Subject: Fuse switch disconnector for our feeder panels

We build distribution panels for pumping stations. We need a three-pole fuse switch disconnector that isolates and protects each feeder, and that one fitter can re-fuse from the front with a screwdriver. We would take 30,000 a year.

It is rated 100 A at 690 V, 50 Hz, pollution degree 3, and must carry 5 kA for one second. It also switches motors up to 45 kW at 400 V. Allow for 2,000 operations over its life.

With everything that sticks out it must fit a space 170 mm wide, 125 mm deep and 190 mm high, and weigh no more than 1.8 kg with fuses. It goes on a flat earthed plate with M5 screws. Our cables end in M8 lugs to DIN 46235, tightened to 22 N m. The fuses are BS 88-2 links with offset bolted tags at 73 or 94 mm centres, the largest with bodies 31 mm across and 60 mm long. Our door handle makes a quarter turn on a 6 mm square shaft, and should never need more than 8 N m.

A slow or hesitant hand must not slow the contacts. At OFF both ends of every fuse must be disconnected, and nobody should be able to get at a fuse while the switch is on. The front must show where the contacts really are, wherever the handle stands. In normal use a 12 mm finger must not reach live parts round the fuses from the front; we shroud the cable ends ourselves.

We are aiming at a factory cost of 30 euros without fuses. We know you as a switchgear maker with your own plastics shop. The tooling budget stops at a dozen plastics moulds, and assembly will be by hand.

The designer's answer:

**Two breaks round a fixed fuse**

The current itself is modest. What shapes this switch is that both fuse ends must be disconnected, that the hand must not set the contact speed, and that it all has to fit 170 x 125 x 190 mm. The loads are 100 A continuous, 5 kA for a second, motor current at the breaks, 22 N m at the lugs and 8 N m at the handle.

One break a pole is cheapest, but it leaves one fuse end joined to a cable. I need two. A carriage that moves the fuses would give two, but it would have to throw three links of about 130 g at every operation. I fix the fuses and turn a small rotor behind each one. It carries two pairs of copper blades that bridge fixed knives, one pair at each end of the fuse. A turn of 40 degrees leaves 24 degrees between blade and knife. At 21.6 mm radius that is 9 mm a break, 18 mm a pole.

The fuse sets the pole's width: a 31 mm body in a 32.4 mm bay with 1.3 mm walls makes 35 mm. Three poles take 105 mm. The mechanism could lie behind them, but the poles are already 113 mm deep. That leaves 12 mm, and one of its springs is 15 mm across. So it becomes a fourth module, 37 mm wide. At the end of the row, one coupling would drive all three rotors. Between the first and second poles, no coupling drives more than two.

**A snap the hand cannot slow**

The handle turns about an axis from front to back, and the rotors about one that runs across. Bevel gears would join the two, but the contacts would then creep with the hand. I use an actuator with two springs that pass dead centre, and a peg that reaches the rotors' cross shaft only after that point.

The actuator turns 90 degrees, with dead centre at 45. The control shaft's lugs have 40 degrees of free travel in it, so on closing dead centre comes with the handle at 85. The springs can then throw the actuator 40 degrees without moving the handle, and the two finish the last 5 together. Without the free travel they would have to drag the hand along. A light return spring takes the free travel up again.

Each working spring is of 2.8 mm wire, 15.2 mm outside, with 4.2 active coils, which gives about 77 N/mm. It is compressed 3.0 mm at the ends of travel and 7.6 mm at dead centre: about 230 and 585 N. The handle feels most at 30 degrees from dead centre: 2 x 415 N x 7.9 mm = 6.6 N m, about 7.2 with friction. Springs of 2.7 mm wire would ask only 6 N m of the hand, but on opening they would leave as little as 2.0 N m for contacts that take 1.9. These leave about 2.4. At dead centre the wire sees 8 x 585 x 12.4 / (π x 2.8³) x 1.36 = 1,140 MPa. That is high, so the springs need high-tensile wire.

A wing of the cross shaft lands on a polyurethane buffer at each end. The flag is part of the cross shaft, so it shows the contacts and not the handle. The shaft is moulded in black, and only the flag's tip is printed red, to 1 mm from its upper end. At OFF the flag's sloping edge is still in line with the window, 2 mm and more behind it, and in red it would show there.

**Copper and arcs**

The terminals are 20 x 2.5 mm bar, 50 mm², with an 8.5 mm hole for the lug. Beside the bend's relief notch 12.4 x 2.5 mm is left, or 3.2 A/mm². A short neck in the knife has about 26 mm², or 3.8 A/mm².

Each blade pair is squeezed by a coil spring: 23.6 N/mm x 1.9 mm = 45 N. The paired blades carry parallel currents and attract each other, so a fault adds contact force. A single blade pressed on one side would be pushed off instead. Friction is 6 pairs x 2 faces x 45 N x 0.15 x 23 mm = 1.9 N m. That holds for greased silver, so the contacts get a grease that does not dry out. Three steel plates at each break split the arc, and the gas leaves behind the cable terminals.

Each fuse support has M5 clinch nuts at both tag spacings. A slider driven by the rotor hooks the fuse cover at both ends when the switch is on.

**Ten moulds**

The 30 euros and the mould budget settle the housing. A pole is two identical shells, one turned over, so one mould makes all six. The six terminal blocks are identical too. Shells, blocks and frames are moulded in flame-retardant PA6-GF30, with walls near 2 mm and draft on their deep cores. Zinc frames would be stiffer, but about 45 cm³ of wall would add some 240 g and take 1.6 kg past the limit.

The covers are polycarbonate, because their latches must bend. The rotors are PBT-GF30 and the cross shaft is PPS-GF40, which keeps its size in damp air. The cover locks and windows bring the plastics moulds to ten.

The control shaft, actuator and spring seats are zinc die castings, since milling such shapes from steel would not fit the cost. Terminals, supports and blades are stamped in copper and silver-plated. Feet, arc plates and spring guides are stamped steel, so holes stay clear of bends and webs are no narrower than the sheet is thick. Contact pins and tie bolts are cold headed, springs coiled or bent, and buffers cut from sheet. Fuse links, screws, nuts, washers, shim rings and dowels are bought.

**Putting it together by hand**

The upper frame lies face down. Buffers, control shaft, cross shaft, return spring and actuator go in from above, in plain sight. Each spring strut arrives compressed, held by a keeper wire. With the lower frame screwed on, the wires are drawn out at the back.

Blades and springs go onto each rotor, and the pins through them are riveted. A shell is loaded with its rotor, contacts, blocks and lock, and its twin closes it with two screws. The modules are stacked at OFF with their couplings meshed, and two M4 tie bolts clamp them. Feet, fuses and covers follow.

**Check against the brief**

- Space: met. 152 x 113 x 172 mm, including bolt heads and the last rotor's 6 mm coupling plug.
- Mass: met, about 1.6 kg with fuses.
- 100 A and 5 kA: to be tested, first at the terminal's neck. With no heat flowing off, 5 kA takes its 26 mm² from 70 to about 390 °C in a second, and the nylon beside it melts near 220 °C. What the wider copper draws off has to be worked out first, and the neck widened if that is too little.
- 690 V, pollution degree 3: to be tested. I estimate 11 mm of creepage to the bare rotor end, which would be too short for a 1000 V insulation rating.
- 45 kW motors and 2,000 operations: to be tested, with the working springs and contact wear the doubts.
- Lugs: met for size. The 22 N m needs a second spanner on the bolt, as the housing is not meant to carry it.
- Fuses: met at 94 mm centres, with a 32.4 x 66 mm bay for the 31 x 60 mm body and two screws each from the front. At 73 mm to be tested: the 15 mm washers leave only 58 mm between them for the body, and a longer one needs smaller washers.
- Plate: met, with 5.3 mm open slots for M5. They lie behind the outer terminals, so the screws need a spanner.
- Handle: met for the quarter turn and the shaft, with a 6.1 mm square bore. The 8 N m is not shown: 7.2 N m is nominal, and 0.5 mm more free length in both springs adds 2 x 38 N x 7.9 mm = 0.6 N m. Their tolerances and the friction have to be settled.
- Speed independent of the hand: to be tested. On opening I estimate that the springs leave as little as 2.4 N m against 1.9 N m of friction, so this depends on greased contacts. See step 2.
- Both fuse ends disconnected at OFF: met, by 9 mm at each end. Whether that isolates at 690 V is to be tested.
- No access to a fuse while on: partly missed. A cover cannot come off at ON, but nothing stops someone switching on with a cover already off. See step 1.
- Contact position: met. Red stays in the window until the rotors are within about 3 degrees of fully open, when each break is already about 8 mm. At OFF the red ends 30.6 mm x sin 6.4° = 3.4 mm below the window's middle, and the window reaches only 1.8 mm down.
- 12 mm finger: met with covers on. No opening round the fuses is more than 5 mm across its narrow way.
- Moulds: met, ten of twelve.
- 30 euros: not costed. Identical shells and blocks, stamped copper and cast zinc serve it, but parts and assembly have to be costed before release.
- 30,000 a year by hand: the processes suit the volume; assembly time is not costed.

**Next steps**

Both steps hold up the release, and the model that follows does not have the interlock of step 1.

1. Covers: add an interlock that holds the control shaft at OFF unless all three fuse covers are on. How it gets from the poles to the shaft has to be worked out, and it may use up a spare mould.
2. Speed: dry silver can double the 1.9 N m or worse, more than any spring within the handle's 8 N m would overcome, so the contacts' 45 N or the drive pin's lever has to be reworked to leave room for it. The opening must then be tested with aged grease too.

design.py (build123d, millimetres) builds the pieces and their assembly, and ends with product, the parts list, where each made piece names the folder of its shop programs. Its other words: bodies: what moves as one, the first standing still; joins: how the copies of a body hold; joints: a tree, each at 0 in the pose drawn; after: joints that move first; holds_by: the pair that keeps a setting, or hand, or load; stops: copies that meet at the end of a range; loops: pins that close a linkage; followers: pushed along until they touch; springs: their two ends; order: each copy with the way it comes from, and how far; show: about six seconds of the product at work; stands: false if it is held, hung or bolted down; mounted: what a wall, door or bench holds; comes_out: pulls right out; pushed: stays until it is moved on; limbs: a latch, tab or flap that bends as part of its piece; yearly: how many are made in a year; spec: the ratings, loads, sizes and flows of such a product; tools: tool points with their payload. Part 1 of 2:

FILE: design.py
"""Three-pole 100 A fuse switch disconnector for bolted-tag fuse links, drawn at OFF."""

from math import asin, atan2, cos, degrees, dist, radians, sin, tan

from build123d import *


WALL, DRAFT, PLAY = 2, 0.6, 0.2
POLE_W, MECH_W = 35, 37
AXIS_DEPTH, TIP = 34, 86  # rotor axis from the back plate and from the terminal tips
THROW, FREE_TRAVEL, ROTOR_TURN = 90, 40, 40  # OFF to ON; dead centre with the handle at 85; two gaps of 9 mm a pole
OVERRUN = 6  # of the rotors into their buffers, and of the handle past ON

# Pole pieces: origin on the rotor axis, X to the front, Y up, Z to the left.
SIDE = POLE_W / 2
FLOOR = SIDE - WALL
BACK, BODY_H, NOTCH_X, NOTCH_Y = -32.5, 44, -21.5, 34
CHAMBER_X, CHAMBER_H, FRONT = 30, 58.5, 79
SEAM = [(71, 38), (74, 35)]  # step in the edge that the fuse cover sits on
RIM = SEAM[0][0]
HOOD = [(17, 50.2), (31, 50.2), (31, 58), (24.5, 58)]
RIB_Z, RIB_X, RIB_W, RIB_H = (4.5, 9.5, 14.3), (34, 68), 1.6, 0.7
VENT_Z, VENT_X, VENT_L, VENT_W = (7, 12), (40, 51, 62), 8.5, 2.2
GUARD_X, LAP = (34, 52), 5  # beside the live fuse pads the vents are blind and the shells overlap
HOOD_SCREW, HOOD_SCREW_L, HOOD_FLOOR = (27.2, 54.1), 9.5, 2.5
TIE, TUBE_D, TUBE_SUNK, TIE_HOLE, SPOT_D, SPOT_DEPTH = (-11, 35), 7.9, 3.5, 4.7, 9.4, 0.4
SLEEVE_D, SLEEVE_Z, DOWEL_D, DOWEL_L, DOWEL_SEAT = 9.8, 0.5, 5, 12, 4.4
TIE_D, TIE_WIRE, TIE_L, TIE_THREAD, TIE_HEAD, TIE_RECESS = 4, 3.55, 148, 14, (7, 3.4), 2
PEG, PEG_D, PEG_CORE = (-17, 41), 4.6, 2.6
NICK, DOTS, SEAL_X, SEAL_D = (-28.5, 28), (29, 2.25), (70.2, 75.6), 1.7
TAB_X, TAB_Y = 21, 36.4
CAP_H, CAP_BACK, CAP_HOLE, CAP_HOLE_D = 50, -29.5, (-25, 39), 4.5
CAP_KEYS, CAP_RECESS, GAS_VENT_X = ((-21.9, -15), (0, 16)), (-27, -22.6, 44.8, 48.2), (-13, -9, -5)
FOOT_T, FOOT_W, FOOT_SLOT, FOOT_TIP, FOOT_ROOT = 1.5, 12.8, 5.3, 63, 54.5  # slot for an M5 screw
FOOT_Z, FOOT_SCREW_Y, FOOT_HEEL, FOOT_KNEE, FOOT_HOLE, JOGGLE = 9, (40, 45), 34.5, 46, 3.8, 45
FOOT_STEP = CAP_BACK + AXIS_DEPTH - FOOT_T
TAPPING_L = 13  # screws of the feet and frames

BAR_T, BAR_W, BEND_R, RELIEF = 2.5, 20, 2, 2.6
TERMINAL_X, LUG_Y, LUG_HOLE = 6, 75, 8.5  # for a DIN 46235 cable lug M8
CONTACT_Z = 7  # the upper and lower contacts lie on either side of the middle
BEND_Z = CONTACT_Z - BAR_T / 2 - BEND_R
TERMINAL_BEND, SUPPORT_BEND, SUPPORT_HEEL = (27.8, 41), (13, 27.5), 3
PAD_X, PAD_W, PAD_END, PAD_CLEAR = 42, 26, 54, 21.2
FUSE_CENTRES, CLINCH_HOLE = (73, 94), 6.4  # BS 88-2 offset tags A2/A3 and A4; the tag washers span A4's wider slots
BAY_W, BAY_L, BAY_X = 32.4, 66, 53  # takes bodies up to 65 long and 32 across, which is all that the pole pitch allows
FUSE_D, FUSE_L, TAG_W, TAG_T, TAG_L, TAG_HOLE = 31, 60, 19, 2.4, 110, 8.7
KNIFE_R, SUPPORT_KNIFE, TERMINAL_KNIFE = 21.6, (-14, 40), (78, 132)  # angles that the fixed contacts span
JOURNAL_R, HUB_R, TEETH, TOOTH_W = 12.5, 13.5, 8, 3.6
SOCKET_R, GROOVE_R, PLUG_L = 8, 10.7, 6
WEB_ANGLE, WEB_R, WEB_T, STUD_R, STUD_ANGLE, STUD_D = 24, 20.6, 2.4, 18.6, 18, 2.6
STUD_HOLE = STUD_D + PLAY
# The blades touch 11 degrees before ON and press fully 7 degrees before it; the rest is overtravel
BLADE_T, BLADE_R, BLADE_ANGLE, BLADE_ON = 2, (15.1, 27), 35, (SUPPORT_KNIFE[1] + TERMINAL_KNIFE[0]) / 2
LAND_R, LAND_INSET, LAND_L, LAND_W, LAND_H = 23, 3.5, 3.2, 2.8, 0.6
LEAD_INS, FOLLOW_UP = ((0.35, 15), (0.85, 30)), 0.3  # depth and angle of the ramp over a land, and of the bevel that catches the knife
BLADE_Z = BAR_T / 2 + LAND_H
BLADES = [(BLADE_ON - ROTOR_TURN, CONTACT_Z), (-BLADE_ON - ROTOR_TURN, -CONTACT_Z)]
COIL_R, COIL_D, COIL_WIRE, COIL_TURNS, COIL_L, COIL_FREE = 19.8, 5.2, 0.9, 3.5, 6.8, 8.7  # contact spring, 45 N
STEM_D, STEM_HEAD, STEM_TAIL = 2.5, (5.4, 1), (4, 1)  # its pin
STEM_GRIP, STEM_HOLE = COIL_L + 2 * (BLADE_Z + BLADE_T), STEM_D + PLAY
STEM_L = STEM_GRIP + STEM_TAIL[1] * (STEM_TAIL[0] / STEM_D) ** 2
ARC_T, ARC_ANGLES, ARC_R, ARC_NOTCH = 1, (45, 52, 59, 66, 73), (24, 28.2, 31.5), 10.7
CHUTES = (ARC_ANGLES[2:], ARC_ANGLES[:3])  # the upper blades part from the terminal, the lower ones from the fuse support
LOCK_X, LOCK_Z, LOCK_W, LOCK_T = (PAD_X + 1.8, PAD_X + 4.6), (11.6, 13.9, FLOOR - PLAY), 5, 2
LOCK_REACH, LOCK_NOSE, CATCH_X, CATCH_T = 54, 4.3, 64.5, 2.2
LOCK_BAR, LOCK_TAIL = (36, PAD_X - 1), (37.7, 35)
CAM_R, CAM_D, CAM_OFF = 17, 4, -26
FUSE_WASHER, TIE_LOCK = (5.1, 9.2, 1.2), (4.1, 7.6, 0.9)  # DIN 127 M5 and M4
TAG_WASHER, TIE_WASHER = (5.3, 15, 1), (4.3, 12, 1.6)  # ISO 7093 M5 and DIN 7349 M4

# Covers and mechanism pieces: origin on the rotor axis, X to the right, Y up, Z to the front.
WINDOW_W, WINDOW_H, BAND_Y, BAND_H, BAND_DEPTH = 23, 35, 32.5, 7.5, 0.5
PROBE_Y, PROBE_D, PROBE_BAR, PRY_W, PRY_H = 46.3, 5, 1.5, 26, 3
LATCH_W, LATCH_T, LATCH_Z, LATCH_SWING, BARB = 8, 1.4, 62, 5, 1
LATCH_Y = CHAMBER_H - WALL - PLAY
MECH_SIDE, MECH_FRONT, MECH_RIM = MECH_W / 2, 33.3, 26
MECH_IN = MECH_SIDE - WALL
DISH_R, FLAG_R, HOOK_W, HOOK_Z, HOOK_SLOT = 14, 12.5, 10, 19.5, 3.2
FRAME_SCREW = (12.4, 43.8)
SHAFT_D, HEAD_D, HEAD_Z, SET_SCREW_Z, SET_SCREW_D = 11, 16, (22.8, 41), 37, 4
SQUARE, CORE_R, LUG_ANGLE, SHAFT_DRAFT = 6.1, 4, 70, 0.5  # bore for a 6 mm square handle shaft
CRANK_R, ARM_W, PLATE_Z, BOSS_D, PIN_D = 12, 9.6, (-21.5, -17.5), 14.2, 4.6
DRIVE_R, BALL_R, BALL_Z, DRIVE_TAPER, DRIVE_FILLET = 12, 3, -6, 4, 1.8
JAW_L, JAW_T, JAW_NOSE, JAW_ROOT, JAW_KNEE, JAW_FLARE, JAW_FILLET = 11, 6, 2, 1, 6, 19, 2.4
BRIDGE_Z, BRIDGE_X, COLLAR_R, COLLAR_Z, STOP_R, STOP_ANGLES = (23, 26), 10.6, 10, 19.3, 14, (215, 235)
WING_L, FLAG_T, FLAG_ANGLES = 25, 2.4, (-24, 16)
BUFFER, BUFFER_AT, BUFFER_GRIP = (9, 10, 6), (4.9, 18.7, 9), 0.4
DECK_Z = BUFFER_AT[2] + BUFFER[2]
GUIDE_T, GUIDE_W, GUIDE_HOLE, SHOULDER, KEEPER_D, SHIM = 2, 7.6, 4.8, 5.4, 2, (8, 14, 1.2)
PIVOT_Y, SEAT_W, SEAT_T, TRUNNION_D, TRUNNION_L = 40, 15.2, 5, 4.8, 2.6
STRUT_Z = PLATE_Z[0] - PLAY - GUIDE_T / 2
SPRING_D, SPRING_WIRE, SPRING_COILS, SPRING_FREE = 15.2, 2.8, 4.2, 26.5
RETURN_WIRE, RETURN_R, RETURN_PITCH, RETURN_LEG, RETURN_BEND, RETURN_TIP = 1.1, 6.5, 1.3, 4.5, 1.8, 1.2


def polar(r, angle):
    return r * cos(radians(angle)), r * sin(radians(angle))


def opposite(point):
    return [point, (-point[0], -point[1])]


def both_halves(points):
    """Closes the upper half of an outline with its mirror image."""
    return points + [(x, -y, *r) for x, y, *r in reversed(points) if y]


def outline(points):
    """A polygon; a third number rounds that corner."""
    with BuildSketch() as sketch:
        with BuildLine():
            Polyline([p[:2] for p in points], close=True)
        make_face()
        for x, y, r in (p for p in points if len(p) == 3):
            fillet(sketch.vertices().sort_by_distance((x, y, 0))[0], r)
    return sketch.sketch


def rect(x0, x1, y0, y1, *r):
    return outline([(x0, y0, *r), (x1, y0, *r), (x1, y1, *r), (x0, y1, *r)])


def circles(d, *centres):
    with BuildSketch() as sketch:
        with Locations(*centres or [(0, 0)]):
            Circle(d / 2)
    return sketch.sketch


def sector(r0, r1, start, end):
    with BuildSketch() as sketch:
        with BuildLine():
            outer = CenterArc((0, 0), r1, start, end - start)
            inner = CenterArc((0, 0), r0, start, end - start)
            Line(inner @ 0, outer @ 0)
            Line(inner @ 1, outer @ 1)
        make_face()
    return sketch.sketch


def coupling(less=0, turn=0):
    """The toothed outline by which the cross shaft and the rotors drive each other."""
    with BuildSketch() as sketch:
        with PolarLocations(SOCKET_R, TEETH, 180 / TEETH + turn):
            Rectangle(SOCKET_R, TOOTH_W - less)
        Circle(SOCKET_R - less)
        Circle(GROOVE_R - less, mode=Mode.INTERSECT)
    return sketch.sketch


def pad(sketch, start, end, plane=Plane.XY, draft=DRAFT, mode=Mode.ADD):
    """Extrudes a sketch between two levels of a plane, narrowing by the draft."""
    base, way = plane.offset(start), plane.z_dir * (end - start)
    for face in sketch.faces():
        body = Solid.extrude(base * face, way)
        sides = [f for f in body.faces() if abs(f.normal_at().dot(base.z_dir)) < 0.5]
        add(body.draft(sides, Plane(base.origin, z_dir=way), draft) if draft else body, mode=mode)


def pocket(sketch, start, end, plane=Plane.XY, draft=DRAFT):
    pad(sketch, start, end, plane, draft, Mode.SUBTRACT)


CRANK = polar(CRANK_R, 90 + THROW / 2)
STRUT_ANGLE = degrees(atan2(PIVOT_Y - CRANK[1], -CRANK[0]))
STRUT_L = dist(CRANK, (0, PIVOT_Y))
SPRING_L = STRUT_L - SHOULDER - SHIM[2] - SEAT_T / 2
CAM = polar(CAM_R, CAM_OFF)
LOCK_TRAVEL = polar(CAM_R, CAM_OFF + ROTOR_TURN)[1] - CAM[1]
LOCK_POSTS = [(1, LOCK_REACH - LOCK_TRAVEL - LOCK_NOSE), (-1, LOCK_W - LOCK_REACH)]  # side, and the face that carries the hook
CATCHES = [(way, y + LOCK_TRAVEL + LOCK_NOSE - CATCH_T / 2 - 0.4) for way, y in LOCK_POSTS]
RETURN_Z = PLATE_Z[1] + DRIVE_FILLET
RETURN_PIN_R = BALL_R + (BALL_Z - RETURN_Z) * tan(radians(DRIVE_TAPER))
RETURN_START = THROW / 2 + degrees(asin((RETURN_BEND + RETURN_WIRE / 2 + RETURN_PIN_R) / DRIVE_R))
RETURN_END = -LUG_ANGLE / 2 - degrees(atan2(RETURN_BEND + RETURN_WIRE / 2, RETURN_R - RETURN_BEND - RETURN_TIP))
RETURN_WRAP = 3 * 360 + RETURN_END - RETURN_START


def chamber_vents():
    with BuildPart() as vents:
        with Locations([(x, 0, z) for x in VENT_X for z in VENT_Z]):
            pad(rect(-VENT_W / 2, VENT_W / 2, -VENT_L / 2, VENT_L / 2), CHAMBER_H + 1, CHAMBER_H - WALL - 1, Plane.ZX, 1)
        pocket(rect(*GUARD_X, 0, CHAMBER_H - 0.7), 0, SIDE, draft=0)
        mirror(about=Plane.XZ)
    return vents.part


def make_pole_shell():
    """Half a pole. Its twin, turned over, closes it, and the tubes of each pass through the other."""
    inner_x, inner_h, terminal_y = CHAMBER_X + WALL, CHAMBER_H - WALL, TERMINAL_BEND[0]
    chamber = [(CHAMBER_X, CHAMBER_H, 1), (RIM, CHAMBER_H)]
    with BuildPart() as shell:
        side = [(BACK, NOTCH_Y, 1), (NOTCH_X, NOTCH_Y, 3), (NOTCH_X, BODY_H, 1), (CHAMBER_X, BODY_H), *chamber, *SEAM]
        pad(outline(both_halves(side)), FLOOR, SIDE, draft=1)
        rear = [(BACK, NOTCH_Y, 1), (NOTCH_X - 3, NOTCH_Y), (NOTCH_X - 3, NOTCH_Y - WALL), (BACK + WALL, NOTCH_Y - WALL, 1)]
        pad(outline(both_halves(rear)), FLOOR, 0)
        pad(outline(both_halves([*chamber, (RIM, inner_h), (inner_x, inner_h, 1)])), FLOOR, 0)
        behind = PAD_X - BAR_T - 0.1
        for end, pad_start, hood_floor, hole in ((Rot(), SUPPORT_BEND[1] + RELIEF, HOOD_FLOOR, 2.4), (Rot(X=180), SUPPORT_BEND[0], HOOD_SCREW_L - HOOD_FLOOR, 1.8)):
            pad(end * outline(HOOD), FLOOR, 0)
            pocket(end * outline([(20.1, 51.4), (CHAMBER_X, 51.4), (CHAMBER_X, 56.8), (25.2, 56.8)]), FLOOR, hood_floor)
            # A screw at the bottom of each hood joins the halves at the fuse chamber
            pocket(end * circles(hole, HOOD_SCREW), 0, hood_floor)
            # Pocket for the edge of a fuse pad, whose ends take the fuse screw's torque
            pad(end * rect(behind - 1.5, PAD_X + 1.6, pad_start - 1.8, inner_h + 1), FLOOR, PAD_CLEAR / 2)
            pocket(end * rect(behind, PAD_X + 0.1, pad_start - 0.1, PAD_END + 0.1), PAD_CLEAR / 2, PAD_W / 2 + 0.1)
            pocket(end * rect(PAD_X - BAR_T, PAD_X, pad_start + 3, PAD_END - 3), PAD_W / 2, FLOOR)
            # Catch for the cover's latch
            pocket(end * rect(LATCH_Z - 2, LATCH_Z + 1, inner_h - 1, inner_h + BARB), 0, LATCH_W / 2 + PLAY)
        pad(rect(*GUARD_X, inner_h - 0.7, inner_h + 0.8), FLOOR, -LAP)
        pocket(rect(*GUARD_X, -inner_h - 0.75, 1 - inner_h), 0, LAP + PLAY)
        pocket(rect(BAY_X, FRONT, -BAY_L / 2, BAY_L / 2), FLOOR, BAY_W / 2)
        # Rib that holds the cover lock down, and a slit for its fork
        pad(rect(LOCK_X[1] + PLAY, LOCK_X[1] + 2.7, 12, inner_h + 0.5), FLOOR, LOCK_Z[1] + PLAY)
        pocket(rect(CHAMBER_X - 1, inner_x + 1, CAM[1] - LOCK_W + PLAY, LOCK_W - PLAY - CAM[1]), 0, LOCK_T / 2 + PLAY)
        with Locations([(0, 0, z) for z in RIB_Z]):
            for way in (1, -1):
                pad(rect(-RIB_W / 2, RIB_W / 2, *RIB_X), way * (CHAMBER_H - 0.5), way * (CHAMBER_H + RIB_H), Plane.ZX, 5)
        add(chamber_vents(), mode=Mode.SUBTRACT)
        # The fuse support passes the partition between a notch and the twin's tongue
        low, high = SUPPORT_BEND
        pocket(rect(CHAMBER_X - 1, inner_x + 1, SUPPORT_HEEL - 0.5, high + PLAY), 0, CONTACT_Z + BAR_T / 2 + 0.1)
        pad(rect(CHAMBER_X + PLAY, inner_x - PLAY, 0.1 - high, -0.1 - low), 0, -CONTACT_Z + BAR_T / 2 + 0.1)
        # Seat for the twin's terminal, and a post that holds this one's terminal in the twin's seat
        pad(rect(TERMINAL_X - BAR_T - 1.8, TERMINAL_X + 2.6, -terminal_y - 6, 2.2 - terminal_y, 0.5), FLOOR, BAR_W / 2 - 5)
        for length, depth in ((7, BAR_W / 2 + 0.1), (3, FLOOR)):
            pocket(rect(TERMINAL_X - BAR_T - 0.15, TERMINAL_X + 0.15, -terminal_y - length, 0.15 - terminal_y), BAR_W / 2 - 5, depth)
        pad(rect(TERMINAL_ROOT - 10, TERMINAL_ROOT - 6, terminal_y + 3, terminal_y + 6, 0.5), FLOOR, CONTACT_Z + BAR_T / 2 + 0.1)
        # Comb into which this half's arc plates are pressed, and a rib that keeps the twin's plates down
        span = ARC_ANGLES[0] - 4, ARC_ANGLES[-1] + 4
        pad(sector(ARC_R[0] - 1.3, ARC_R[2] + 1.8, *span), FLOOR, FLOOR - 3)
        with Locations([Rot(Z=a) for a in ARC_ANGLES]):
            pocket(rect(ARC_R[0] + 0.04, ARC_R[2] - 0.04, -ARC_T / 2, ARC_T / 2), FLOOR - 3, FLOOR - PLAY, draft=0)
        pad(sector(ARC_R[2] - 3, ARC_R[2] - 1.3, -span[1], -span[0]), FLOOR, ARC_HALF - CONTACT_Z + PLAY)
        # Tubes that insulate the tie bolts or take the dowels, and sleeves that overlap the twin's tubes
        twin = opposite((TIE[0], -TIE[1]))
        pad(circles(SLEEVE_D, *twin), FLOOR, SLEEVE_Z)
        pocket(circles(TUBE_D - 0.15, *twin), SLEEVE_Z, SIDE)
        pad(circles(TUBE_D, *opposite(TIE)), FLOOR, TUBE_SUNK - SIDE)
        pocket(circles(TIE_HOLE, *opposite(TIE)), SIDE, -SIDE, draft=0.5)
        for mouth, way in ((SIDE, -1), (TUBE_SUNK - SIDE, 1)):
            pocket(circles(DOWEL_D + 0.1, *opposite(TIE)), mouth, mouth + way * DOWEL_SEAT, draft=0.5)
        pocket(circles(SPOT_D, *opposite(TIE)), SIDE, SIDE - SPOT_DEPTH)
        pad(circles(PEG_D, *opposite(PEG)), FLOOR, FLOOR - 2.5)
        pocket(circles(PEG_CORE, *opposite(PEG)), SIDE, FLOOR - 1.5)
        # Bearing of the rotor
        pocket(circles(2 * JOURNAL_R + 0.35), SIDE, FLOOR)
        # Holes, marks and catches for accessories
        pocket(circles(SEAL_D, (SEAL_X[0], 0)), SIDE, FLOOR)
        pocket(circles(2, DOTS, (DOTS[0], -DOTS[1])), SIDE, SIDE - 1.1)
        groove = outline([(TAB_X, BODY_H + 1), (TAB_X, TAB_Y), (CHAMBER_X, TAB_Y), (CHAMBER_X, BODY_H), (CHAMBER_X - 0.8, BODY_H),
                          (CHAMBER_X - 0.8, TAB_Y + 0.8), (TAB_X + 0.8, TAB_Y + 0.8), (TAB_X + 0.8, BODY_H + 1)])
        for end in (Rot(), Rot(X=180)):
            pocket(end * groove, SIDE, SIDE - 0.5, draft=0)
            pocket(end * Pos(NICK) * rect(-1.6, 1.6, -1, 1), SIDE, SIDE - 1.1)
    return shell.part


def cap_room():
    with BuildPart() as room:
        pad(rect(WALL - FLOOR, FLOOR - WALL, CAP_BACK + WALL, CHAMBER_X - PLAY - WALL, 0.8), NOTCH_Y + PLAY, CAP_H - WALL, Plane.ZX)
    return room.part


def cap_screw_holes():
    with BuildPart() as holes:
        pad(circles(2.9, *[(y, z) for y in FOOT_SCREW_Y for z in (FOOT_Z, -FOOT_Z)]), CAP_BACK - 1, CAP_BACK + TAPPING_L - 0.9, Plane.YZ)
    return holes.part


def make_terminal_block():
    """Closes one end of a pole, guides its terminal, vents the arc and carries a foot."""
    half, low, front, roof, saddle = FLOOR - 0.1, NOTCH_Y + PLAY, CHAMBER_X - PLAY, CAP_H - WALL, SLEEVE_D / 2 + PLAY
    collar_core = rect(TERMINAL_X - BAR_T - 1.2, TERMINAL_X, TERMINAL_BEND[1] + 1.3, BODY_H - PLAY)
    with BuildPart() as block:
        pad(rect(CAP_BACK, front, low, CAP_H), -half, half, draft=0)
        for way in (1, -1):
            ear = [(CAP_BACK, low), (NOTCH_X - 2, low), (NOTCH_X - PLAY, low + 1.8), (NOTCH_X - PLAY, BODY_H + 0.3), (CAP_BACK + WALL, BODY_H + 0.3), (CAP_BACK + WALL, CAP_H), (CAP_BACK, CAP_H)]
            pad(outline(ear), way * half, way * (SIDE - 0.1), draft=0)
            for x0, x1 in CAP_KEYS:
                pad(rect(x0, x1, CAP_H - 3.5, CAP_H), way * half, way * (SIDE - 0.6), draft=0)
        add(cap_room(), mode=Mode.SUBTRACT)
        pocket(outline([(front, low), (front + 1, low), (front + 1, CAP_H), (front - 0.25, CAP_H)]), -SIDE, SIDE, draft=0)
        # Saddles over the tie tubes and their sleeves
        with Locations((TIE[0], 0), (-TIE[0], 0)):
            pocket(outline([(-saddle - 0.1, low - 1), (saddle + 0.1, low - 1), (saddle, TIE[1] + saddle, 4.9), (-saddle, TIE[1] + saddle, 4.9)]), -SIDE, SIDE, draft=0)
        # Collar round the terminal and vents behind it
        pad(rect(-half + 1, half - 1, TERMINAL_X - BAR_T - 3.2, TERMINAL_X + 1.8), roof, TERMINAL_BEND[1] + 0.1, Plane.ZX)
        pocket(rect(-BAR_W / 2 - 0.15, BAR_W / 2 + 0.15, TERMINAL_X - BAR_T - 0.15, TERMINAL_X + 0.15), TERMINAL_BEND[1], CAP_H, Plane.ZX)
        with Locations([(x, 0) for x in GAS_VENT_X]):
            pocket(rect(-BAR_W / 2 + 2, BAR_W / 2 - 2, -0.9, 0.9), roof, CAP_H, Plane.ZX)
        # Bosses for a foot in either of two heights, and a rib that keeps it straight
        for way in (1, -1):
            pad(rect(way * (FOOT_Z - 3.7), way * (half - 1), CAP_BACK + 1, CAP_BACK + TAPPING_L + PLAY), roof, FOOT_SCREW_Y[0] - 4, Plane.ZX)
            for hole in (circles(CAP_HOLE_D, CAP_HOLE), circles(PEG_D + PLAY, PEG, (-PEG[0], PEG[1])), rect(*CAP_RECESS), collar_core):
                pocket(hole, way * SIDE, way * (FLOOR - WALL - 0.7), draft=0)
        key = FOOT_Z - FOOT_W / 2 - 0.15
        pad(rect(low, FOOT_KNEE, -key, key), CAP_BACK, CAP_BACK - FOOT_T, Plane.YZ, 0)
        add(cap_screw_holes(), mode=Mode.SUBTRACT)
    return block.part


def make_rotor():
    with BuildPart() as rotor:
        for way in (1, -1):
            pad(circles(2 * HUB_R), 0, way * (FLOOR - PLAY))
            pad(circles(2 * JOURNAL_R), way * (FLOOR - PLAY), way * (SIDE - PLAY))
        pad(coupling(0.15), -SIDE + PLAY, -SIDE - PLUG_L)
        pocket(coupling(), SIDE, -FLOOR + 1, draft=0.5)
        pocket(circles(2 * (SOCKET_R - 2.5)), -SIDE - PLUG_L, -SIDE + PLAY, draft=1)
        # A pair of blades floats on each web's studs; when open it rests on the boss under its spring, and hardly drags
        for angle, z in BLADES:
            with Locations(Pos(Z=z) * Rot(Z=angle)):
                pad(sector(HUB_R - 1, WEB_R, -WEB_ANGLE, WEB_ANGLE), -WEB_T / 2, WEB_T / 2, draft=0)
                for way in (1, -1):
                    pad(rect(BLADE_R[0], COIL_R + 0.4, -3, 3), way * WEB_T / 2, way * (BLADE_Z - FOLLOW_UP), draft=0)
                    pad(circles(STUD_D, polar(STUD_R, STUD_ANGLE), polar(STUD_R, -STUD_ANGLE)), way * WEB_T / 2, way * (BLADE_Z + BLADE_T))
                    pocket(rect(COIL_R - 1.5, COIL_R + 3, -1.5, 1.5, 1.4), way * BLADE_Z, 0)
        # Cam that works the cover lock
        for way in (1, -1):
            pad(Rot(Z=CAM_OFF) * rect(HUB_R - 1, CAM_R, -1, 1) + circles(CAM_D, CAM), 0, way * LOCK_T)
    return rotor.part


def make_cover_lock():
    """A slider behind the fuse: the rotor's cam lies in its fork, and at ON a hook beyond each end of the fuse holds a catch of the cover."""
    cam, jaw, (back, front), base, top = CAM[1], (CAM_D + PLAY) / 2, LOCK_X, CHAMBER_X + WALL + PLAY, RIM - 0.5
    fork = [(base + 1, LOCK_W / 2), (CAM_R + 6, jaw + 2.5), (HUB_R + 0.3, jaw + 2.5, 1), (HUB_R + 0.3, jaw), (CAM_R + jaw + 0.5, jaw, 1)]
    with BuildPart() as lock:
        with Locations((0, cam)):
            pad(outline(both_halves(fork)), -LOCK_T / 2, LOCK_T / 2, draft=0)
            for way in (1, -1):
                # A shutter over the slit in the partition, and a bar across the chamber
                pad(rect(base, base + 1.5, -17, 20.5) + rect(base, LOCK_BAR[0] + 1, -1.6, 1.6), 0, way * (CONTACT_Z - BAR_T / 2 - 0.5))
                pad(rect(*LOCK_BAR, -1.6, 1.6), 0, way * LOCK_Z[2])
        for way, y in LOCK_POSTS:
            root, knee, end = cam + way * 0.3, cam + way * (LOCK_W + 0.3), y + LOCK_NOSE if way > 0 else y - LOCK_W
            rail = [(LOCK_BAR[0] + 2, root), (front, root), (front, end), (back, end), (back, knee, 1.5), (LOCK_BAR[0] + 4, knee)]
            hook = [(front, y - LOCK_W), (top, y - LOCK_W, 2), (top, y + LOCK_NOSE, 1), (CATCH_X + 1, y + LOCK_NOSE),
                    (CATCH_X + 0.4, y + LOCK_NOSE - 1), (CATCH_X + 0.4, y, 1), (front, y)]
            # Each rail has a tail the other way, so that the slider cannot cock between the side walls
            for runner in (outline(rail), rect(LOCK_BAR[0] + PLAY, LOCK_TAIL[0], cam - way * 0.3, cam - way * LOCK_TAIL[1])):
                pad(runner, way * LOCK_Z[0], way * LOCK_Z[2])
            pad(outline([(x - (x == front), *rest) for x, *rest in hook]), way * LOCK_Z[0], way * LOCK_Z[1])
    return lock.part


def relief(y, edge):
    return [(y, BEND_Z), (y, BEND_Z - 1.3, 1.2), (y + RELIEF, BEND_Z - 1.3, 1.2), (y + RELIEF, edge, 0.8)]


def knife_tip(start, end):
    """The edge of a fixed contact that faces the rotor."""
    return [(*polar(KNIFE_R, start + (end - start) * k / 3), 1.3) for k in range(4)]


# A contact bar: its front face, its flat in (Y, Z), its knife in (X, Y), and the ends of the bend between them.
TERMINAL_ROOT, SUPPORT_ROOT = TERMINAL_X - BAR_T - BEND_R, PAD_X - BAR_T - BEND_R
HORN_Y = TERMINAL_BEND[0] - 2.2  # the terminal's knife reaches forward under its bend, up to the arc plates
TERMINAL = (TERMINAL_X,
            [*relief(TERMINAL_BEND[1], BAR_W / 2), (TIP, BAR_W / 2, 0.5), (TIP, -BAR_W / 2, 0.5), (TERMINAL_BEND[0], -BAR_W / 2, 1.3), (TERMINAL_BEND[0], BEND_Z)],
            [(TERMINAL_ROOT, TERMINAL_BEND[0]), (TERMINAL_ROOT, HORN_Y, 1), (HORN_Y / tan(radians(TERMINAL_KNIFE[0])), HORN_Y, 0.8), *knife_tip(*TERMINAL_KNIFE),
             (*polar(BLADE_R[1] - 1, TERMINAL_KNIFE[1]), 1.3), (-11, 29.5, 2), (-6.9, 33, 3), (-6.9, TERMINAL_BEND[1], 1.3), (TERMINAL_ROOT, TERMINAL_BEND[1])],
            TERMINAL_BEND)
SUPPORT = (PAD_X,
           [*relief(SUPPORT_BEND[1], PAD_W / 2), (PAD_END, PAD_W / 2, 0.8), (PAD_END, -PAD_W / 2, 0.8), (SUPPORT_BEND[0], -PAD_W / 2, 0.8), (SUPPORT_BEND[0], BEND_Z)],
           [(SUPPORT_ROOT, SUPPORT_BEND[0]), (SUPPORT_ROOT - 1, SUPPORT_BEND[0], 1.3), (CHAMBER_X, SUPPORT_HEEL, 3), (*polar(BLADE_R[1] - 1, SUPPORT_KNIFE[0]), 1.3),
            *knife_tip(*SUPPORT_KNIFE), (*polar(ARC_R[2] + 2, SUPPORT_KNIFE[1]), 2), (CHAMBER_X - 4, SUPPORT_BEND[1], 2), (SUPPORT_ROOT, SUPPORT_BEND[1])],
           SUPPORT_BEND)


def contact_bar(front, flat, knife, bend, hole, holes_y):
    with BuildPart() as bar:
        pad(outline(flat), front - BAR_T, front, Plane.YZ, 0)
        pad(Pos(BEND_Z, front - BAR_T - BEND_R) * sector(BEND_R, BEND_R + BAR_T, 0, 90), *bend, Plane.ZX, 0)
        pad(outline(knife), CONTACT_Z - BAR_T / 2, CONTACT_Z + BAR_T / 2, draft=0)
        pocket(circles(hole, *[(y, 0) for y in holes_y]), front - BAR_T, front, Plane.YZ, 0)
    return bar.part


def make_terminal():
    return contact_bar(*TERMINAL, LUG_HOLE, [LUG_Y])


def make_fuse_support():
    return contact_bar(*SUPPORT, CLINCH_HOLE, [c / 2 for c in FUSE_CENTRES])


def make_blade():
    with BuildPart() as blade:
        with BuildSketch() as blank:
            add(sector(*BLADE_R, -BLADE_ANGLE, BLADE_ANGLE))
            fillet(blank.vertices(), 1)
            add(circles(STUD_HOLE, polar(STUD_R, STUD_ANGLE), polar(STUD_R, -STUD_ANGLE)) + circles(STEM_HOLE, (COIL_R, 0)), mode=Mode.SUBTRACT)
        extrude(amount=BLADE_T)
        # Only an embossed land at each end touches the knives
        land = rect(-LAND_L / 2, LAND_L / 2, -LAND_W / 2, LAND_W / 2, 1)
        for way in (1, -1):
            with Locations(Rot(Z=way * BLADE_ANGLE) * Pos(LAND_R, -way * LAND_INSET)):
                pad(land, -LAND_H, 0, draft=-45)
                pocket(land, BLADE_T - LAND_H, BLADE_T, draft=-45)
            with Locations(Rot(Z=way * BLADE_ANGLE)):
                for depth, angle in LEAD_INS:
                    pocket(outline([(0, -1), (0, depth), (-way * (depth + 1) / tan(radians(angle)), -1)]), 0, BLADE_R[1] + 1, Plane.YZ, 0)
    return blade.part


def make_contact_spring():
    return ring(COIL_D - 2 * COIL_WIRE, COIL_D, COIL_L)


def make_contact_pin(riveted=True):
    """Passes through the contact spring and both blades, which it draws together."""
    with BuildPart() as pin:
        pad(circles(STEM_HEAD[0]), 0, STEM_HEAD[1], draft=0)
        pad(circles(STEM_D), 0, -STEM_GRIP if riveted else -STEM_L, draft=0)
        if riveted:
            pad(circles(STEM_TAIL[0]), -STEM_GRIP, -STEM_GRIP - STEM_TAIL[1], draft=0)
    return pin.part


# The notch straddles a pair of blades and draws the arc outward
ARC_HALF = FLOOR - PLAY - CONTACT_Z
ARC_PLATE = both_halves([(ARC_R[2], ARC_HALF, 0.5), (ARC_R[0], ARC_HALF, 0.5), (ARC_R[0], ARC_NOTCH / 2, 0.5), (ARC_R[1] - 0.5, ARC_NOTCH / 2, 1), (ARC_R[1] + 1, 0, 1)])


def make_arc_plate():
    with BuildPart() as plate:
        pad(outline(ARC_PLATE), -ARC_T / 2, ARC_T / 2, draft=0)
    return plate.part


FOOT_R = FOOT_T * 1.5  # middle of the sheet in the joggle
FOOT_SLOPE = (FOOT_STEP - 2 * FOOT_R * (1 - cos(radians(JOGGLE)))) / sin(radians(JOGGLE))
FOOT = both_halves([(FOOT_HEEL, FOOT_W / 2, 1), (FOOT_TIP, FOOT_W / 2, 1.8), (FOOT_TIP, FOOT_SLOT / 2, 1.8), (FOOT_ROOT + 1.6, FOOT_SLOT / 2, 2), (FOOT_ROOT - 0.4, 0, 1.5)])


def make_foot():
    """X along the foot, Z from the terminal block toward the back plate."""
    with BuildPart() as foot:
        with BuildSketch(Plane.XZ):
            with BuildLine():
                knee = FOOT_KNEE + FOOT_R * tan(radians(JOGGLE / 2))
                FilletPolyline((FOOT_HEEL - 2, FOOT_T / 2), (knee, FOOT_T / 2), (knee + FOOT_STEP / tan(radians(JOGGLE)), FOOT_T / 2 + FOOT_STEP),
                               (FOOT_TIP + 2, FOOT_T / 2 + FOOT_STEP), radius=FOOT_R)
                offset(amount=FOOT_T / 2)
            make_face()
        extrude(amount=FOOT_W, both=True)
        pad(outline(FOOT), -1, FOOT_STEP + FOOT_T + 1, draft=0, mode=Mode.INTERSECT)
        with Locations((FOOT_SCREW_Y[0], 0)):
            Hole(FOOT_HOLE / 2)
    return foot.part


def label_bands(front):
    with Locations((0, BAND_Y), (0, -BAND_Y)):
        pocket(rect(-MECH_W, MECH_W, -BAND_H / 2, BAND_H / 2), front, front - BAND_DEPTH, draft=5)


def make_fuse_cover():
    half, inside = SIDE - 0.1, FRONT - WALL
    with BuildPart() as cover:
        pad(rect(-half, half, -CHAMBER_H, CHAMBER_H, 1.6), RIM, FRONT, draft=1)
        fillet(cover.edges().group_by(Axis.Z)[-1], 1.2)
        pocket(rect(-FLOOR, FLOOR, -CHAMBER_H + WALL, CHAMBER_H - WALL, 0.5), RIM, inside, draft=1)
        pocket(outline(both_halves([(x + PLAY, y + PLAY) for x, y in [(RIM - 1, SEAM[0][1] + 1), SEAM[1]]])), -SIDE, SIDE, Plane.ZY, 0)
        pocket(rect(-PRY_W / 2, PRY_W / 2, -CHAMBER_H - 1, CHAMBER_H + 1), RIM, RIM + PRY_H, draft=0)
        pocket(rect(-WINDOW_W / 2, WINDOW_W / 2, -WINDOW_H / 2, WINDOW_H / 2, 0.5), FRONT, inside)
        label_bands(FRONT)
        with Locations([(x, y - BAND_H / 2 + 0.6) for x in (-12, 12) for y in (BAND_Y, -BAND_Y)]):
            pocket(rect(-2.2, 2.2, -0.5, 0.5), FRONT, inside)
        for end in (Rot(), Rot(Z=180)):
            with Locations(end):
                # Barred hole for a test probe
                pocket(circles(PROBE_D, (0, PROBE_Y)) - rect(-PROBE_BAR / 2, PROBE_BAR / 2, 0, CHAMBER_H), FRONT, inside)
                # Latch behind the slot in the end wall
                tip = CHAMBER_H - WALL + BARB - 0.05
                latch = [(LATCH_Y - LATCH_T - PLAY, inside), (LATCH_Y - LATCH_T, LATCH_Z - 2), (LATCH_Y - 0.1, LATCH_Z - 2), (tip, LATCH_Z),
                         (tip, LATCH_Z + 0.4), (LATCH_Y, LATCH_Z + 1.15), (LATCH_Y, RIM + PRY_H), (LATCH_Y + 1, RIM + PRY_H), (LATCH_Y + 1, inside)]
                pad(outline(latch), -LATCH_W / 2, LATCH_W / 2, Plane.YZ, 0)
                # Ribs that centre the cover between the chamber's ends and between its sides
                for way in (1, -1):
                    pad(rect(way * (LATCH_W / 2 + 1.2), way * (LATCH_W / 2 + 2.6), LATCH_Y - 4, LATCH_Y + 0.25), inside, RIM - 3)
                    pad(rect(way * (FLOOR - 2.5), way * (BAY_W / 2 - 0.1), 24, 25.4), inside, SEAM[1][0] - 2.5)
                # Hole for accessories
                pocket(circles(SEAL_D - PLAY, (0, SEAL_X[1])), SIDE, FLOOR - 0.5, Plane.YZ)
        # Catches for the cover lock's hooks; put on upside down, the cover stands on the lock
        notch = [(FLOOR, CATCH_X), (LOCK_Z[0] - 0.6, CATCH_X + 0.1, 0.8), (LOCK_Z[0] - 0.6, RIM - PLAY, 0.8), (FLOOR, RIM - 0.1)]
        for way, y in CATCHES:
            with Locations(Pos(0, y) * Rot(Z=90 + way * 90)):
                pad(rect(4.5, FLOOR - PLAY, -CATCH_T / 2, CATCH_T / 2), inside, CATCH_X - 4.5)
                pad(rect(FLOOR - 1, FLOOR + 0.5, -CATCH_T / 2, CATCH_T / 2), inside, RIM + PRY_H + PLAY if way < 0 else RIM)
                pocket(outline(notch), -CATCH_T, CATCH_T, Plane.XZ, 0)
    return cover.part


def make_window():
    w, h, inside = WINDOW_W / 2 - 0.15, WINDOW_H / 2 - 0.15, FRONT - WALL
    with BuildPart() as window:
        pad(rect(-w, w, -h - 3, h + 3, 0.5), inside - 1.4, inside, draft=0)
        pad(rect(-w, w, -h, h, 0.5), inside, FRONT - 0.4, draft=1)
        pocket(rect(-w + 1.5, w - 1.5, -h + 1.5, h - 1.5, 0.5), inside - 1.4, inside + 0.1, draft=3)
    return window.part


def mechanism_outline(less=0):
    return rect(-MECH_SIDE + less, MECH_SIDE - less, -CAP_H + less, CAP_H - less, 2.5 - less * 0.75)


def frame_sides(way, depth):
    """Flat faces for the poles on the lower (-1) or upper (1) frame, each with a spigot that lines its pole up"""
    spigot = way * TIE[1], -way * TIE[0]
    for side, d, length in ((-1, DOWEL_D, DOWEL_SEAT), (1, TUBE_D - 0.6, TUBE_SUNK)):
        pad(rect(-BODY_H, BODY_H, 0, depth), side * (MECH_SIDE - 1), side * MECH_SIDE, Plane.YZ, 0)
        pad(circles(d, spigot) - circles(d - 3, spigot), side * MECH_SIDE, side * (MECH_SIDE + length - 0.5), Plane.YZ)


def frame_side_holes(way):
    """Holes through both side walls of the lower (-1) or upper (1) frame."""
    with BuildPart() as holes:
        pad(circles(4.6, (-way * TIE[1], -way * TIE[0])), MECH_SIDE + 1, MECH_IN - 1, Plane.YZ)
        if way > 0:
            pad(rect(-HOOK_W / 2 - PLAY, HOOK_W / 2 + PLAY, HOOK_Z - 3.3, HOOK_Z + 0.1), MECH_SIDE + 1, MECH_IN - 1, Plane.YZ)
        mirror(about=Plane.YZ)
    return holes.part


def make_lower_frame():
    floor, (sx, sy) = BACK + WALL, FRAME_SCREW
    with BuildPart() as frame:
        pad(mechanism_outline(), 0, BACK)
        frame_sides(-1, BACK)
        pocket(mechanism_outline(WALL - 0.1), 0, floor)
        # Bearing of the actuator, and a rail that keeps the spring guides on their pins
        pad(circles(BOSS_D + 4), floor, floor + 3.5)
        pocket(circles(BOSS_D + 0.05), floor + 3.5, floor)
        for turn in (90, 270):
            pad(sector(CRANK_R - 4.2, CRANK_R - 3, turn - 55, turn + 55), floor + 3.5, STRUT_Z - GUIDE_T / 2 - PLAY)
        # Wedge that stops the actuator's arms at OFF and at ON
        apex = -ARM_W / 2 / sin(radians(THROW / 2))
        pad(outline(both_halves([(apex - 3.4, 3.4), (apex - 6.2, 6.2), (-MECH_IN - 0.5, 6.2)])), PLATE_Z[1], floor - 0.5, draft=-DRAFT)
        pocket(outline(both_halves([(apex - 5.4, 2.4), (apex - 7.2, 4.2), (-MECH_IN + 0.3, 4.2)])), BACK, PLATE_Z[1] - WALL)
        pocket(circles(TRUNNION_D + 0.25, *opposite((0, PIVOT_Y))), BACK, floor)
        for end in (Rot(), Rot(Z=180)):
            pad(end * rect(sx - 3, MECH_IN + 0.5, sy - 3, CAP_H - 1.5, 1.5), 0, floor - 0.5, draft=-DRAFT)
        pocket(circles(2.5, *opposite(FRAME_SCREW)), 0, 1 - TAPPING_L)
        pocket(circles(5.4, *opposite((sx + 1.2, sy + 1.2))), BACK, -TAPPING_L - 0.5)
        pocket(circles(2 * JOURNAL_R + PLAY), -MECH_W, MECH_W, Plane.YZ, 0)
        add(frame_side_holes(-1), mode=Mode.SUBTRACT)
    return frame.part


def make_upper_frame():
    post_end, well, (bx, by, _) = STRUT_Z + SEAT_W / 2 + PLAY, WING_L + 0.8, BUFFER_AT
    left = -MECH_IN - 0.5
    with BuildPart() as frame:
        pad(mechanism_outline(), 0, MECH_RIM)
        frame_sides(1, MECH_RIM)
        pocket(mechanism_outline(WALL), MECH_RIM, WALL)
        # A deck over the cross shaft backs the buffers; the bridge on it is the control shaft's front bearing and holds its collar
        pad(rect(left, -left, -well - WALL, well + WALL), WALL, DECK_Z + 3)
        pocket(rect(BRIDGE_X, MECH_IN - 0.1, -well + PLAY, well - PLAY), DECK_Z + 3, DECK_Z)
        pad(rect(left, BRIDGE_X, -JOURNAL_R - WALL, JOURNAL_R + WALL), DECK_Z + 3, BRIDGE_Z[1])
        pocket(rect(-MECH_IN + 0.1, MECH_IN - 0.1, -well, well), 0, DECK_Z)
        pocket(rect(-MECH_IN + 0.3, BRIDGE_X + 1, -JOURNAL_R, JOURNAL_R), DECK_Z, BRIDGE_Z[0])
        pocket(rect(-MECH_IN, HOOK_SLOT - MECH_IN, -HOOK_W / 2, HOOK_W / 2), MECH_RIM, DECK_Z + 1)
        pocket(circles(HEAD_D + 0.15), *BRIDGE_Z)
        # Stop for the control shaft's tooth, a little past ON
        near, far = (polar(r, STOP_ANGLES[0] - THROW - OVERRUN) for r in (COLLAR_R + 0.3, STOP_R + 1))
        pad(outline([near, far, (-2, far[1]), (-2, COLLAR_R + PLAY)]), BRIDGE_Z[0], COLLAR_Z)
        for end in (Rot(), Rot(Z=180)):
            # Post with an open bearing for a spring seat's front trunnion, and a lug that lines up the lower frame
            with Locations(end * Pos(0, PIVOT_Y)):
                pad(rect(-5, 5, -TRUNNION_D / 2, CAP_H - WALL - PIVOT_Y, 1), 0, post_end)
                pocket(rect(-3, 3, WALL - TRUNNION_D / 2, CAP_H - 2 * WALL - PIVOT_Y, 1), WALL, post_end + TRUNNION_L + WALL)
                pocket(rect(-TRUNNION_D / 2 - 0.1, TRUNNION_D / 2 + 0.1, -6, TRUNNION_D / 2 + 0.1, TRUNNION_D / 2), post_end, post_end + TRUNNION_L)
            pad(end * rect(-MECH_IN, WALL - MECH_IN, 38, 45), 0, -3)
        with Locations((bx, by), (bx, -by)):
            pad(rect(-BUFFER[0] / 2 - 1.2, BUFFER[0] / 2 + 1.2, -BUFFER[1] / 2 - 1.1, BUFFER[1] / 2 + 1.1), DECK_Z, DECK_Z - 2.5, draft=0)
            w, h = ((size - BUFFER_GRIP) / 2 for size in BUFFER[:2])
            pocket(rect(-w, w, -h, h, 1), DECK_Z, DECK_Z - 2.5, draft=0)
        pocket(circles(3.2, *opposite(FRAME_SCREW)), WALL, 0)
        pocket(circles(2 * JOURNAL_R + PLAY), -MECH_W, MECH_W, Plane.YZ, 0)
        add(frame_side_holes(1), mode=Mode.SUBTRACT)
    return frame.part


BUFFER_OUTLINE = both_halves([(BUFFER[0] / 2, BUFFER[1] / 2, 1), (-BUFFER[0] / 2, BUFFER[1] / 2, 1)])


def make_buffer():
    """90 Shore A; takes the blow of the rotors at one end of their turn."""
    with BuildPart() as buffer:
        pad(outline(BUFFER_OUTLINE), 0, BUFFER[2], draft=0)
    return buffer.part


HOOK_X = MECH_IN - PLAY


def make_mechanism_cover():
    inside = MECH_FRONT - WALL
    with BuildPart() as cover:
        pad(mechanism_outline(PLAY), MECH_RIM, MECH_FRONT, draft=1)
        fillet(cover.edges().group_by(Axis.Z)[-1], 1.2)
        pocket(mechanism_outline(WALL), MECH_RIM, inside, draft=1)
        label_bands(MECH_FRONT)
        pocket(circles(2 * DISH_R), MECH_FRONT, MECH_FRONT - BAND_DEPTH, draft=45)
        pocket(circles(HEAD_D + PLAY), MECH_FRONT, inside)
        pocket(rect(FLAG_R - 0.8, FLAG_R + 0.8, -1.8, 1.8), MECH_FRONT, inside)
        with Locations(Rot(), Rot(Z=180)):
            pad(rect(HOOK_X - 1.6, MECH_IN + BARB, 1 - HOOK_W / 2, HOOK_W / 2 - 1), inside, HOOK_Z - 3)
            pocket(rect(HOOK_X, MECH_W, -HOOK_W / 2, HOOK_W / 2), MECH_FRONT, HOOK_Z)
            pocket(outline([(HOOK_X - PLAY, HOOK_Z - 3), (HOOK_X + 1.4, HOOK_Z - 3), (HOOK_X + 1.4, HOOK_Z)]), -HOOK_W, HOOK_W, Plane.XZ, 0)
    return cover.part


def make_control_shaft(tapped=True):
    rear = BACK + WALL + PLAY
    with BuildPart() as shaft:
        pad(circles(HEAD_D), *HEAD_Z)
        fillet(shaft.edges().group_by(Axis.Z)[-1], 1.5)
        # Collar behind the bridge, with a tooth that ends the handle's turn
        pad(circles(2 * COLLAR_R) + sector(HEAD_D / 2, STOP_R, *STOP_ANGLES), HEAD_Z[0], COLLAR_Z)
        pad(circles(SHAFT_D), 0, COLLAR_Z, draft=-SHAFT_DRAFT)
        pad(circles(SHAFT_D), 0, rear, draft=SHAFT_DRAFT)
        # Two flutes leave the lugs, and a keyway takes the return spring's end
        for turn in (0, 180):
            pocket(sector(CORE_R, SHAFT_D, turn + LUG_ANGLE / 2, turn + 180 - LUG_ANGLE / 2), PLATE_Z[0] + PLAY, rear, draft=-SHAFT_DRAFT)
        pocket(sector(RETURN_R - RETURN_BEND - RETURN_TIP, SHAFT_D, -LUG_ANGLE, -LUG_ANGLE / 2), RETURN_Z + 4.4, rear, draft=-SHAFT_DRAFT)
        pocket(rect(-SQUARE / 2, SQUARE / 2, -SQUARE / 2, SQUARE / 2, 0.4), HEAD_Z[1] - 22, HEAD_Z[1], draft=-SHAFT_DRAFT)
        pocket(circles(SQUARE - 0.3), HEAD_Z[1] - 22, -3, draft=1)
        pocket(circles(3.6), rear, -6, draft=1)
        # The set screw faces up at OFF, where a key reaches it between the poles
        if tapped:
            pocket(circles(SET_SCREW_D, (SET_SCREW_Z, 0)), 0, HEAD_D, Plane.ZX, 0)
    return shaft.part


def make_actuator():
    """The springs on its two pins (on Y) snap it past centre, and its drive pin (on X) then throws the cross shaft."""
    rear, (slit, bore) = BACK + WALL + 0.05, (SHAFT_D / 2 + z * tan(radians(SHAFT_DRAFT)) + 0.05 for z in PLATE_Z)
    with BuildPart() as actuator:
        with BuildSketch(Plane.XY.offset(PLATE_Z[0]), mode=Mode.PRIVATE) as plate:
            RectangleRounded(ARM_W - 0.1, 2 * (CRANK_R + 3), 1.5)
            Circle(BOSS_D / 2 + 2)
            add(outline(both_halves([(0, 10.5), (DRIVE_R + 3.95, 2.7, 3.9)])))
        pad(circles(MECH_W), *PLATE_Z, draft=0)
        pad(circles(2 * BALL_R, (DRIVE_R, 0)), BALL_Z, PLATE_Z[1], draft=-DRIVE_TAPER)
        fillet(actuator.edges().filter_by(GeomType.CIRCLE).sort_by_distance((DRIVE_R, 0, PLATE_Z[1]))[0], DRIVE_FILLET)
        pad(plate.sketch_local, PLATE_Z[0], BALL_Z, draft=1.5, mode=Mode.INTERSECT)
        # Rib from the boss to the root of the drive pin
        pad(outline(both_halves([(0, 6.8), (8, 5.8, 6), (DRIVE_R + 2, 3, 2)])), PLATE_Z[0], PLATE_Z[0] - WALL, draft=3)
        pad(circles(BOSS_D), PLATE_Z[0], rear)
        pad(circles(PIN_D, *opposite((0, CRANK_R))), PLATE_Z[0], PLATE_Z[0] - 4, draft=1)
        with Locations((DRIVE_R, 0, BALL_Z)):
            Sphere(BALL_R, 0, 90, align=(Align.CENTER, Align.CENTER, Align.MIN))
        # The control shaft is its front bearing; behind that, slits are wider than the shaft's lugs by the free travel
        pocket(circles(2 * bore), *PLATE_Z[::-1], draft=SHAFT_DRAFT)
        slits = [sector(1, slit - 0.01, turn - LUG_ANGLE / 2 - FREE_TRAVEL, turn + LUG_ANGLE / 2) for turn in (-THROW / 2, 180 - THROW / 2)]
        pocket(circles(2 * CORE_R + 0.1) + slits, PLATE_Z[0], rear, draft=SHAFT_DRAFT)
    return actuator.part

def make_cross_shaft():
    """In the poles' axes, at mid travel: a socket and a plug joined by two bars, and a yoke that the drive pin throws.
    It is an insulator, between the contacts and the handle."""
    end, socket, disc, half, swing = MECH_SIDE - PLAY, MECH_SIDE - PLUG_L - 0.5, -15.7, ROTOR_TURN / 2, radians(ROTOR_TURN / 2 + OVERRUN)
    bar, yoke_end = (SHAFT_D / 2 + PLAY) / cos(swing), -SHAFT_D / 2 - 0.9
    ball = Vector(BALL_Z, polar(DRIVE_R, THROW / 2)[1]).rotate(Axis.Z, half)
    flare = radians(JAW_FLARE)
    jaw = ball.Y + BALL_R / cos(flare) + (ball.X + JAW_KNEE) * tan(flare) + 0.03
    wing = [((BUFFER_AT[2] - y * sin(radians(half))) / cos(radians(half)), y) for y in (WING_L, WING_L - 10)]
    with BuildPart() as shaft:
        pad(circles(2 * JOURNAL_R), -end, end, draft=0)
        for way in (1, -1):
            pocket(rect(-MECH_W, MECH_W, disc, socket - WALL), 0, way * HUB_R, Plane.YZ, -DRAFT)
        for depth in (-JAW_L, JAW_T / 2):
            pad(rect(-jaw - JAW_T, jaw + JAW_T, disc - 0.5, yoke_end), 0, depth, Plane.YZ)
        # Ribbed wings that land on the buffers
        for way in (1, -1):
            for depth in (-6, wing[1][0]):
                pad(rect(way * (bar + 3.5), way * WING_L, disc + PLAY, BUFFER[0] / 2 - BUFFER_AT[0]), 0, depth, Plane.YZ)
            for tip, root in (wing, [(-WALL, WING_L), (-6, WING_L - 10)]):
                pocket(outline([(x, way * y) for x, y in (tip, root, (root[0], WING_L))]), disc, 0, draft=0)
            for core in ((-14, -9), (-6.3, -2.6)):
                pocket(rect(way * (jaw + 3.8), way * (WING_L - 4), *core, 0.8), -JAW_L, 0, Plane.YZ)
            bars = [(0, bar), (6, bar + 6 * tan(swing)), (6, 10.8, 0.6), (0, 11), (-6, 10.8, 0.6), (-6, bar + 6 * tan(swing))]
            pad(outline([(x, way * y, *r) for x, y, *r in bars]), disc - 1, socket - 1, draft=0)
        # The pin's shank starts a jaw by its nose and the ball ends on its flare, so the springs have a long lever wherever the contacts wipe
        nose = (-JAW_L, jaw + (JAW_L - JAW_KNEE) * tan(flare), JAW_NOSE)
        mouth = [(-JAW_ROOT, jaw - 0.1, 2.5), (-JAW_KNEE, jaw, 6), nose, (-JAW_L, WING_L), (-WING_L, WING_L)]
        with BuildPart(mode=Mode.SUBTRACT) as room:
            pad(outline(both_halves(mouth)), disc, yoke_end + 1.2, draft=0)
            fillet(room.edges().group_by(Axis.Z)[0].filter_by_position(Axis.X, -JAW_L - 1, 0), JAW_FILLET)
        # Flag whose tip, printed red, shows in the cover's window until the contacts are almost fully open; the print is not drawn
        reach = MECH_FRONT - WALL - 0.6
        low, high = (polar(reach, angle)[1] for angle in FLAG_ANGLES)
        pad(rect(low, high, -FLAG_R - FLAG_T / 2, FLAG_T / 2 - FLAG_R), 0, reach, Plane.YZ)
        pocket(sector(reach - 0.1, reach + 5, -30, 30), disc, 0, draft=0)
        pad(coupling(0.15, half), -end, -MECH_SIDE - PLUG_L)
        pocket(coupling(0, half), end, socket)
        pocket(circles(2 * (SOCKET_R - 2.5)), -MECH_SIDE - PLUG_L, -end, draft=2)
    return shaft.part


GUIDE = both_halves([(-4.5, 4.5, 4.4), (1.6, 4.5, 1), (3, SHIM[1] / 2 - 0.5, 1), (SHOULDER, SHIM[1] / 2 - 0.5, 0.5), (SHOULDER, GUIDE_W / 2), (STRUT_L + 3, GUIDE_W / 2, 1.5)])


def make_spring_guide():
    with BuildPart() as guide:
        pad(outline(GUIDE), -GUIDE_T / 2, GUIDE_T / 2, draft=0)
        Hole(GUIDE_HOLE / 2)
        with Locations((STRUT_L, 0)):
            Hole(KEEPER_D / 2)
    return guide.part


def make_spring_seat(drilled=True):
    """Rocks on its trunnions while the guide slides through it."""
    with BuildPart() as seat:
        for way in (1, -1):
            pad(rect(-SEAT_W / 2, SEAT_W / 2, -SEAT_W / 2, SEAT_W / 2, 2), 0, way * SEAT_T / 2, Plane.YZ, 2)
        Cylinder(TRUNNION_D / 2, SEAT_W + 2 * TRUNNION_L)
        chamfer([edge for level in (0, -1) for edge in seat.edges().group_by(Axis.Z)[level]], 0.4)
        for way in (1, -1):
            pocket(rect(-GUIDE_W / 2 - PLAY, GUIDE_W / 2 + PLAY, -GUIDE_T / 2 - 0.1, GUIDE_T / 2 + 0.1), 0, way * SEAT_T, Plane.YZ, -2)
        if drilled:
            Hole(KEEPER_D / 2)
    return seat.part


def ring(bore, outside, height):
    with BuildPart() as part:
        with BuildSketch():
            Circle(outside / 2)
            Circle(bore / 2, mode=Mode.SUBTRACT)
        extrude(amount=height)
    return part.part


def lock_washer(bore, outside, height):
    with BuildPart() as washer:
        add(ring(bore, outside, height))
        with Locations(Location((outside / 2, 0, height / 2), (30, 0, 0))):
            Box(outside / 2 + 1, 0.3, 4 * height, mode=Mode.SUBTRACT)
    return washer.part


def make_working_spring():
    return ring(SPRING_D - 2 * SPRING_WIRE, SPRING_D, SPRING_L)
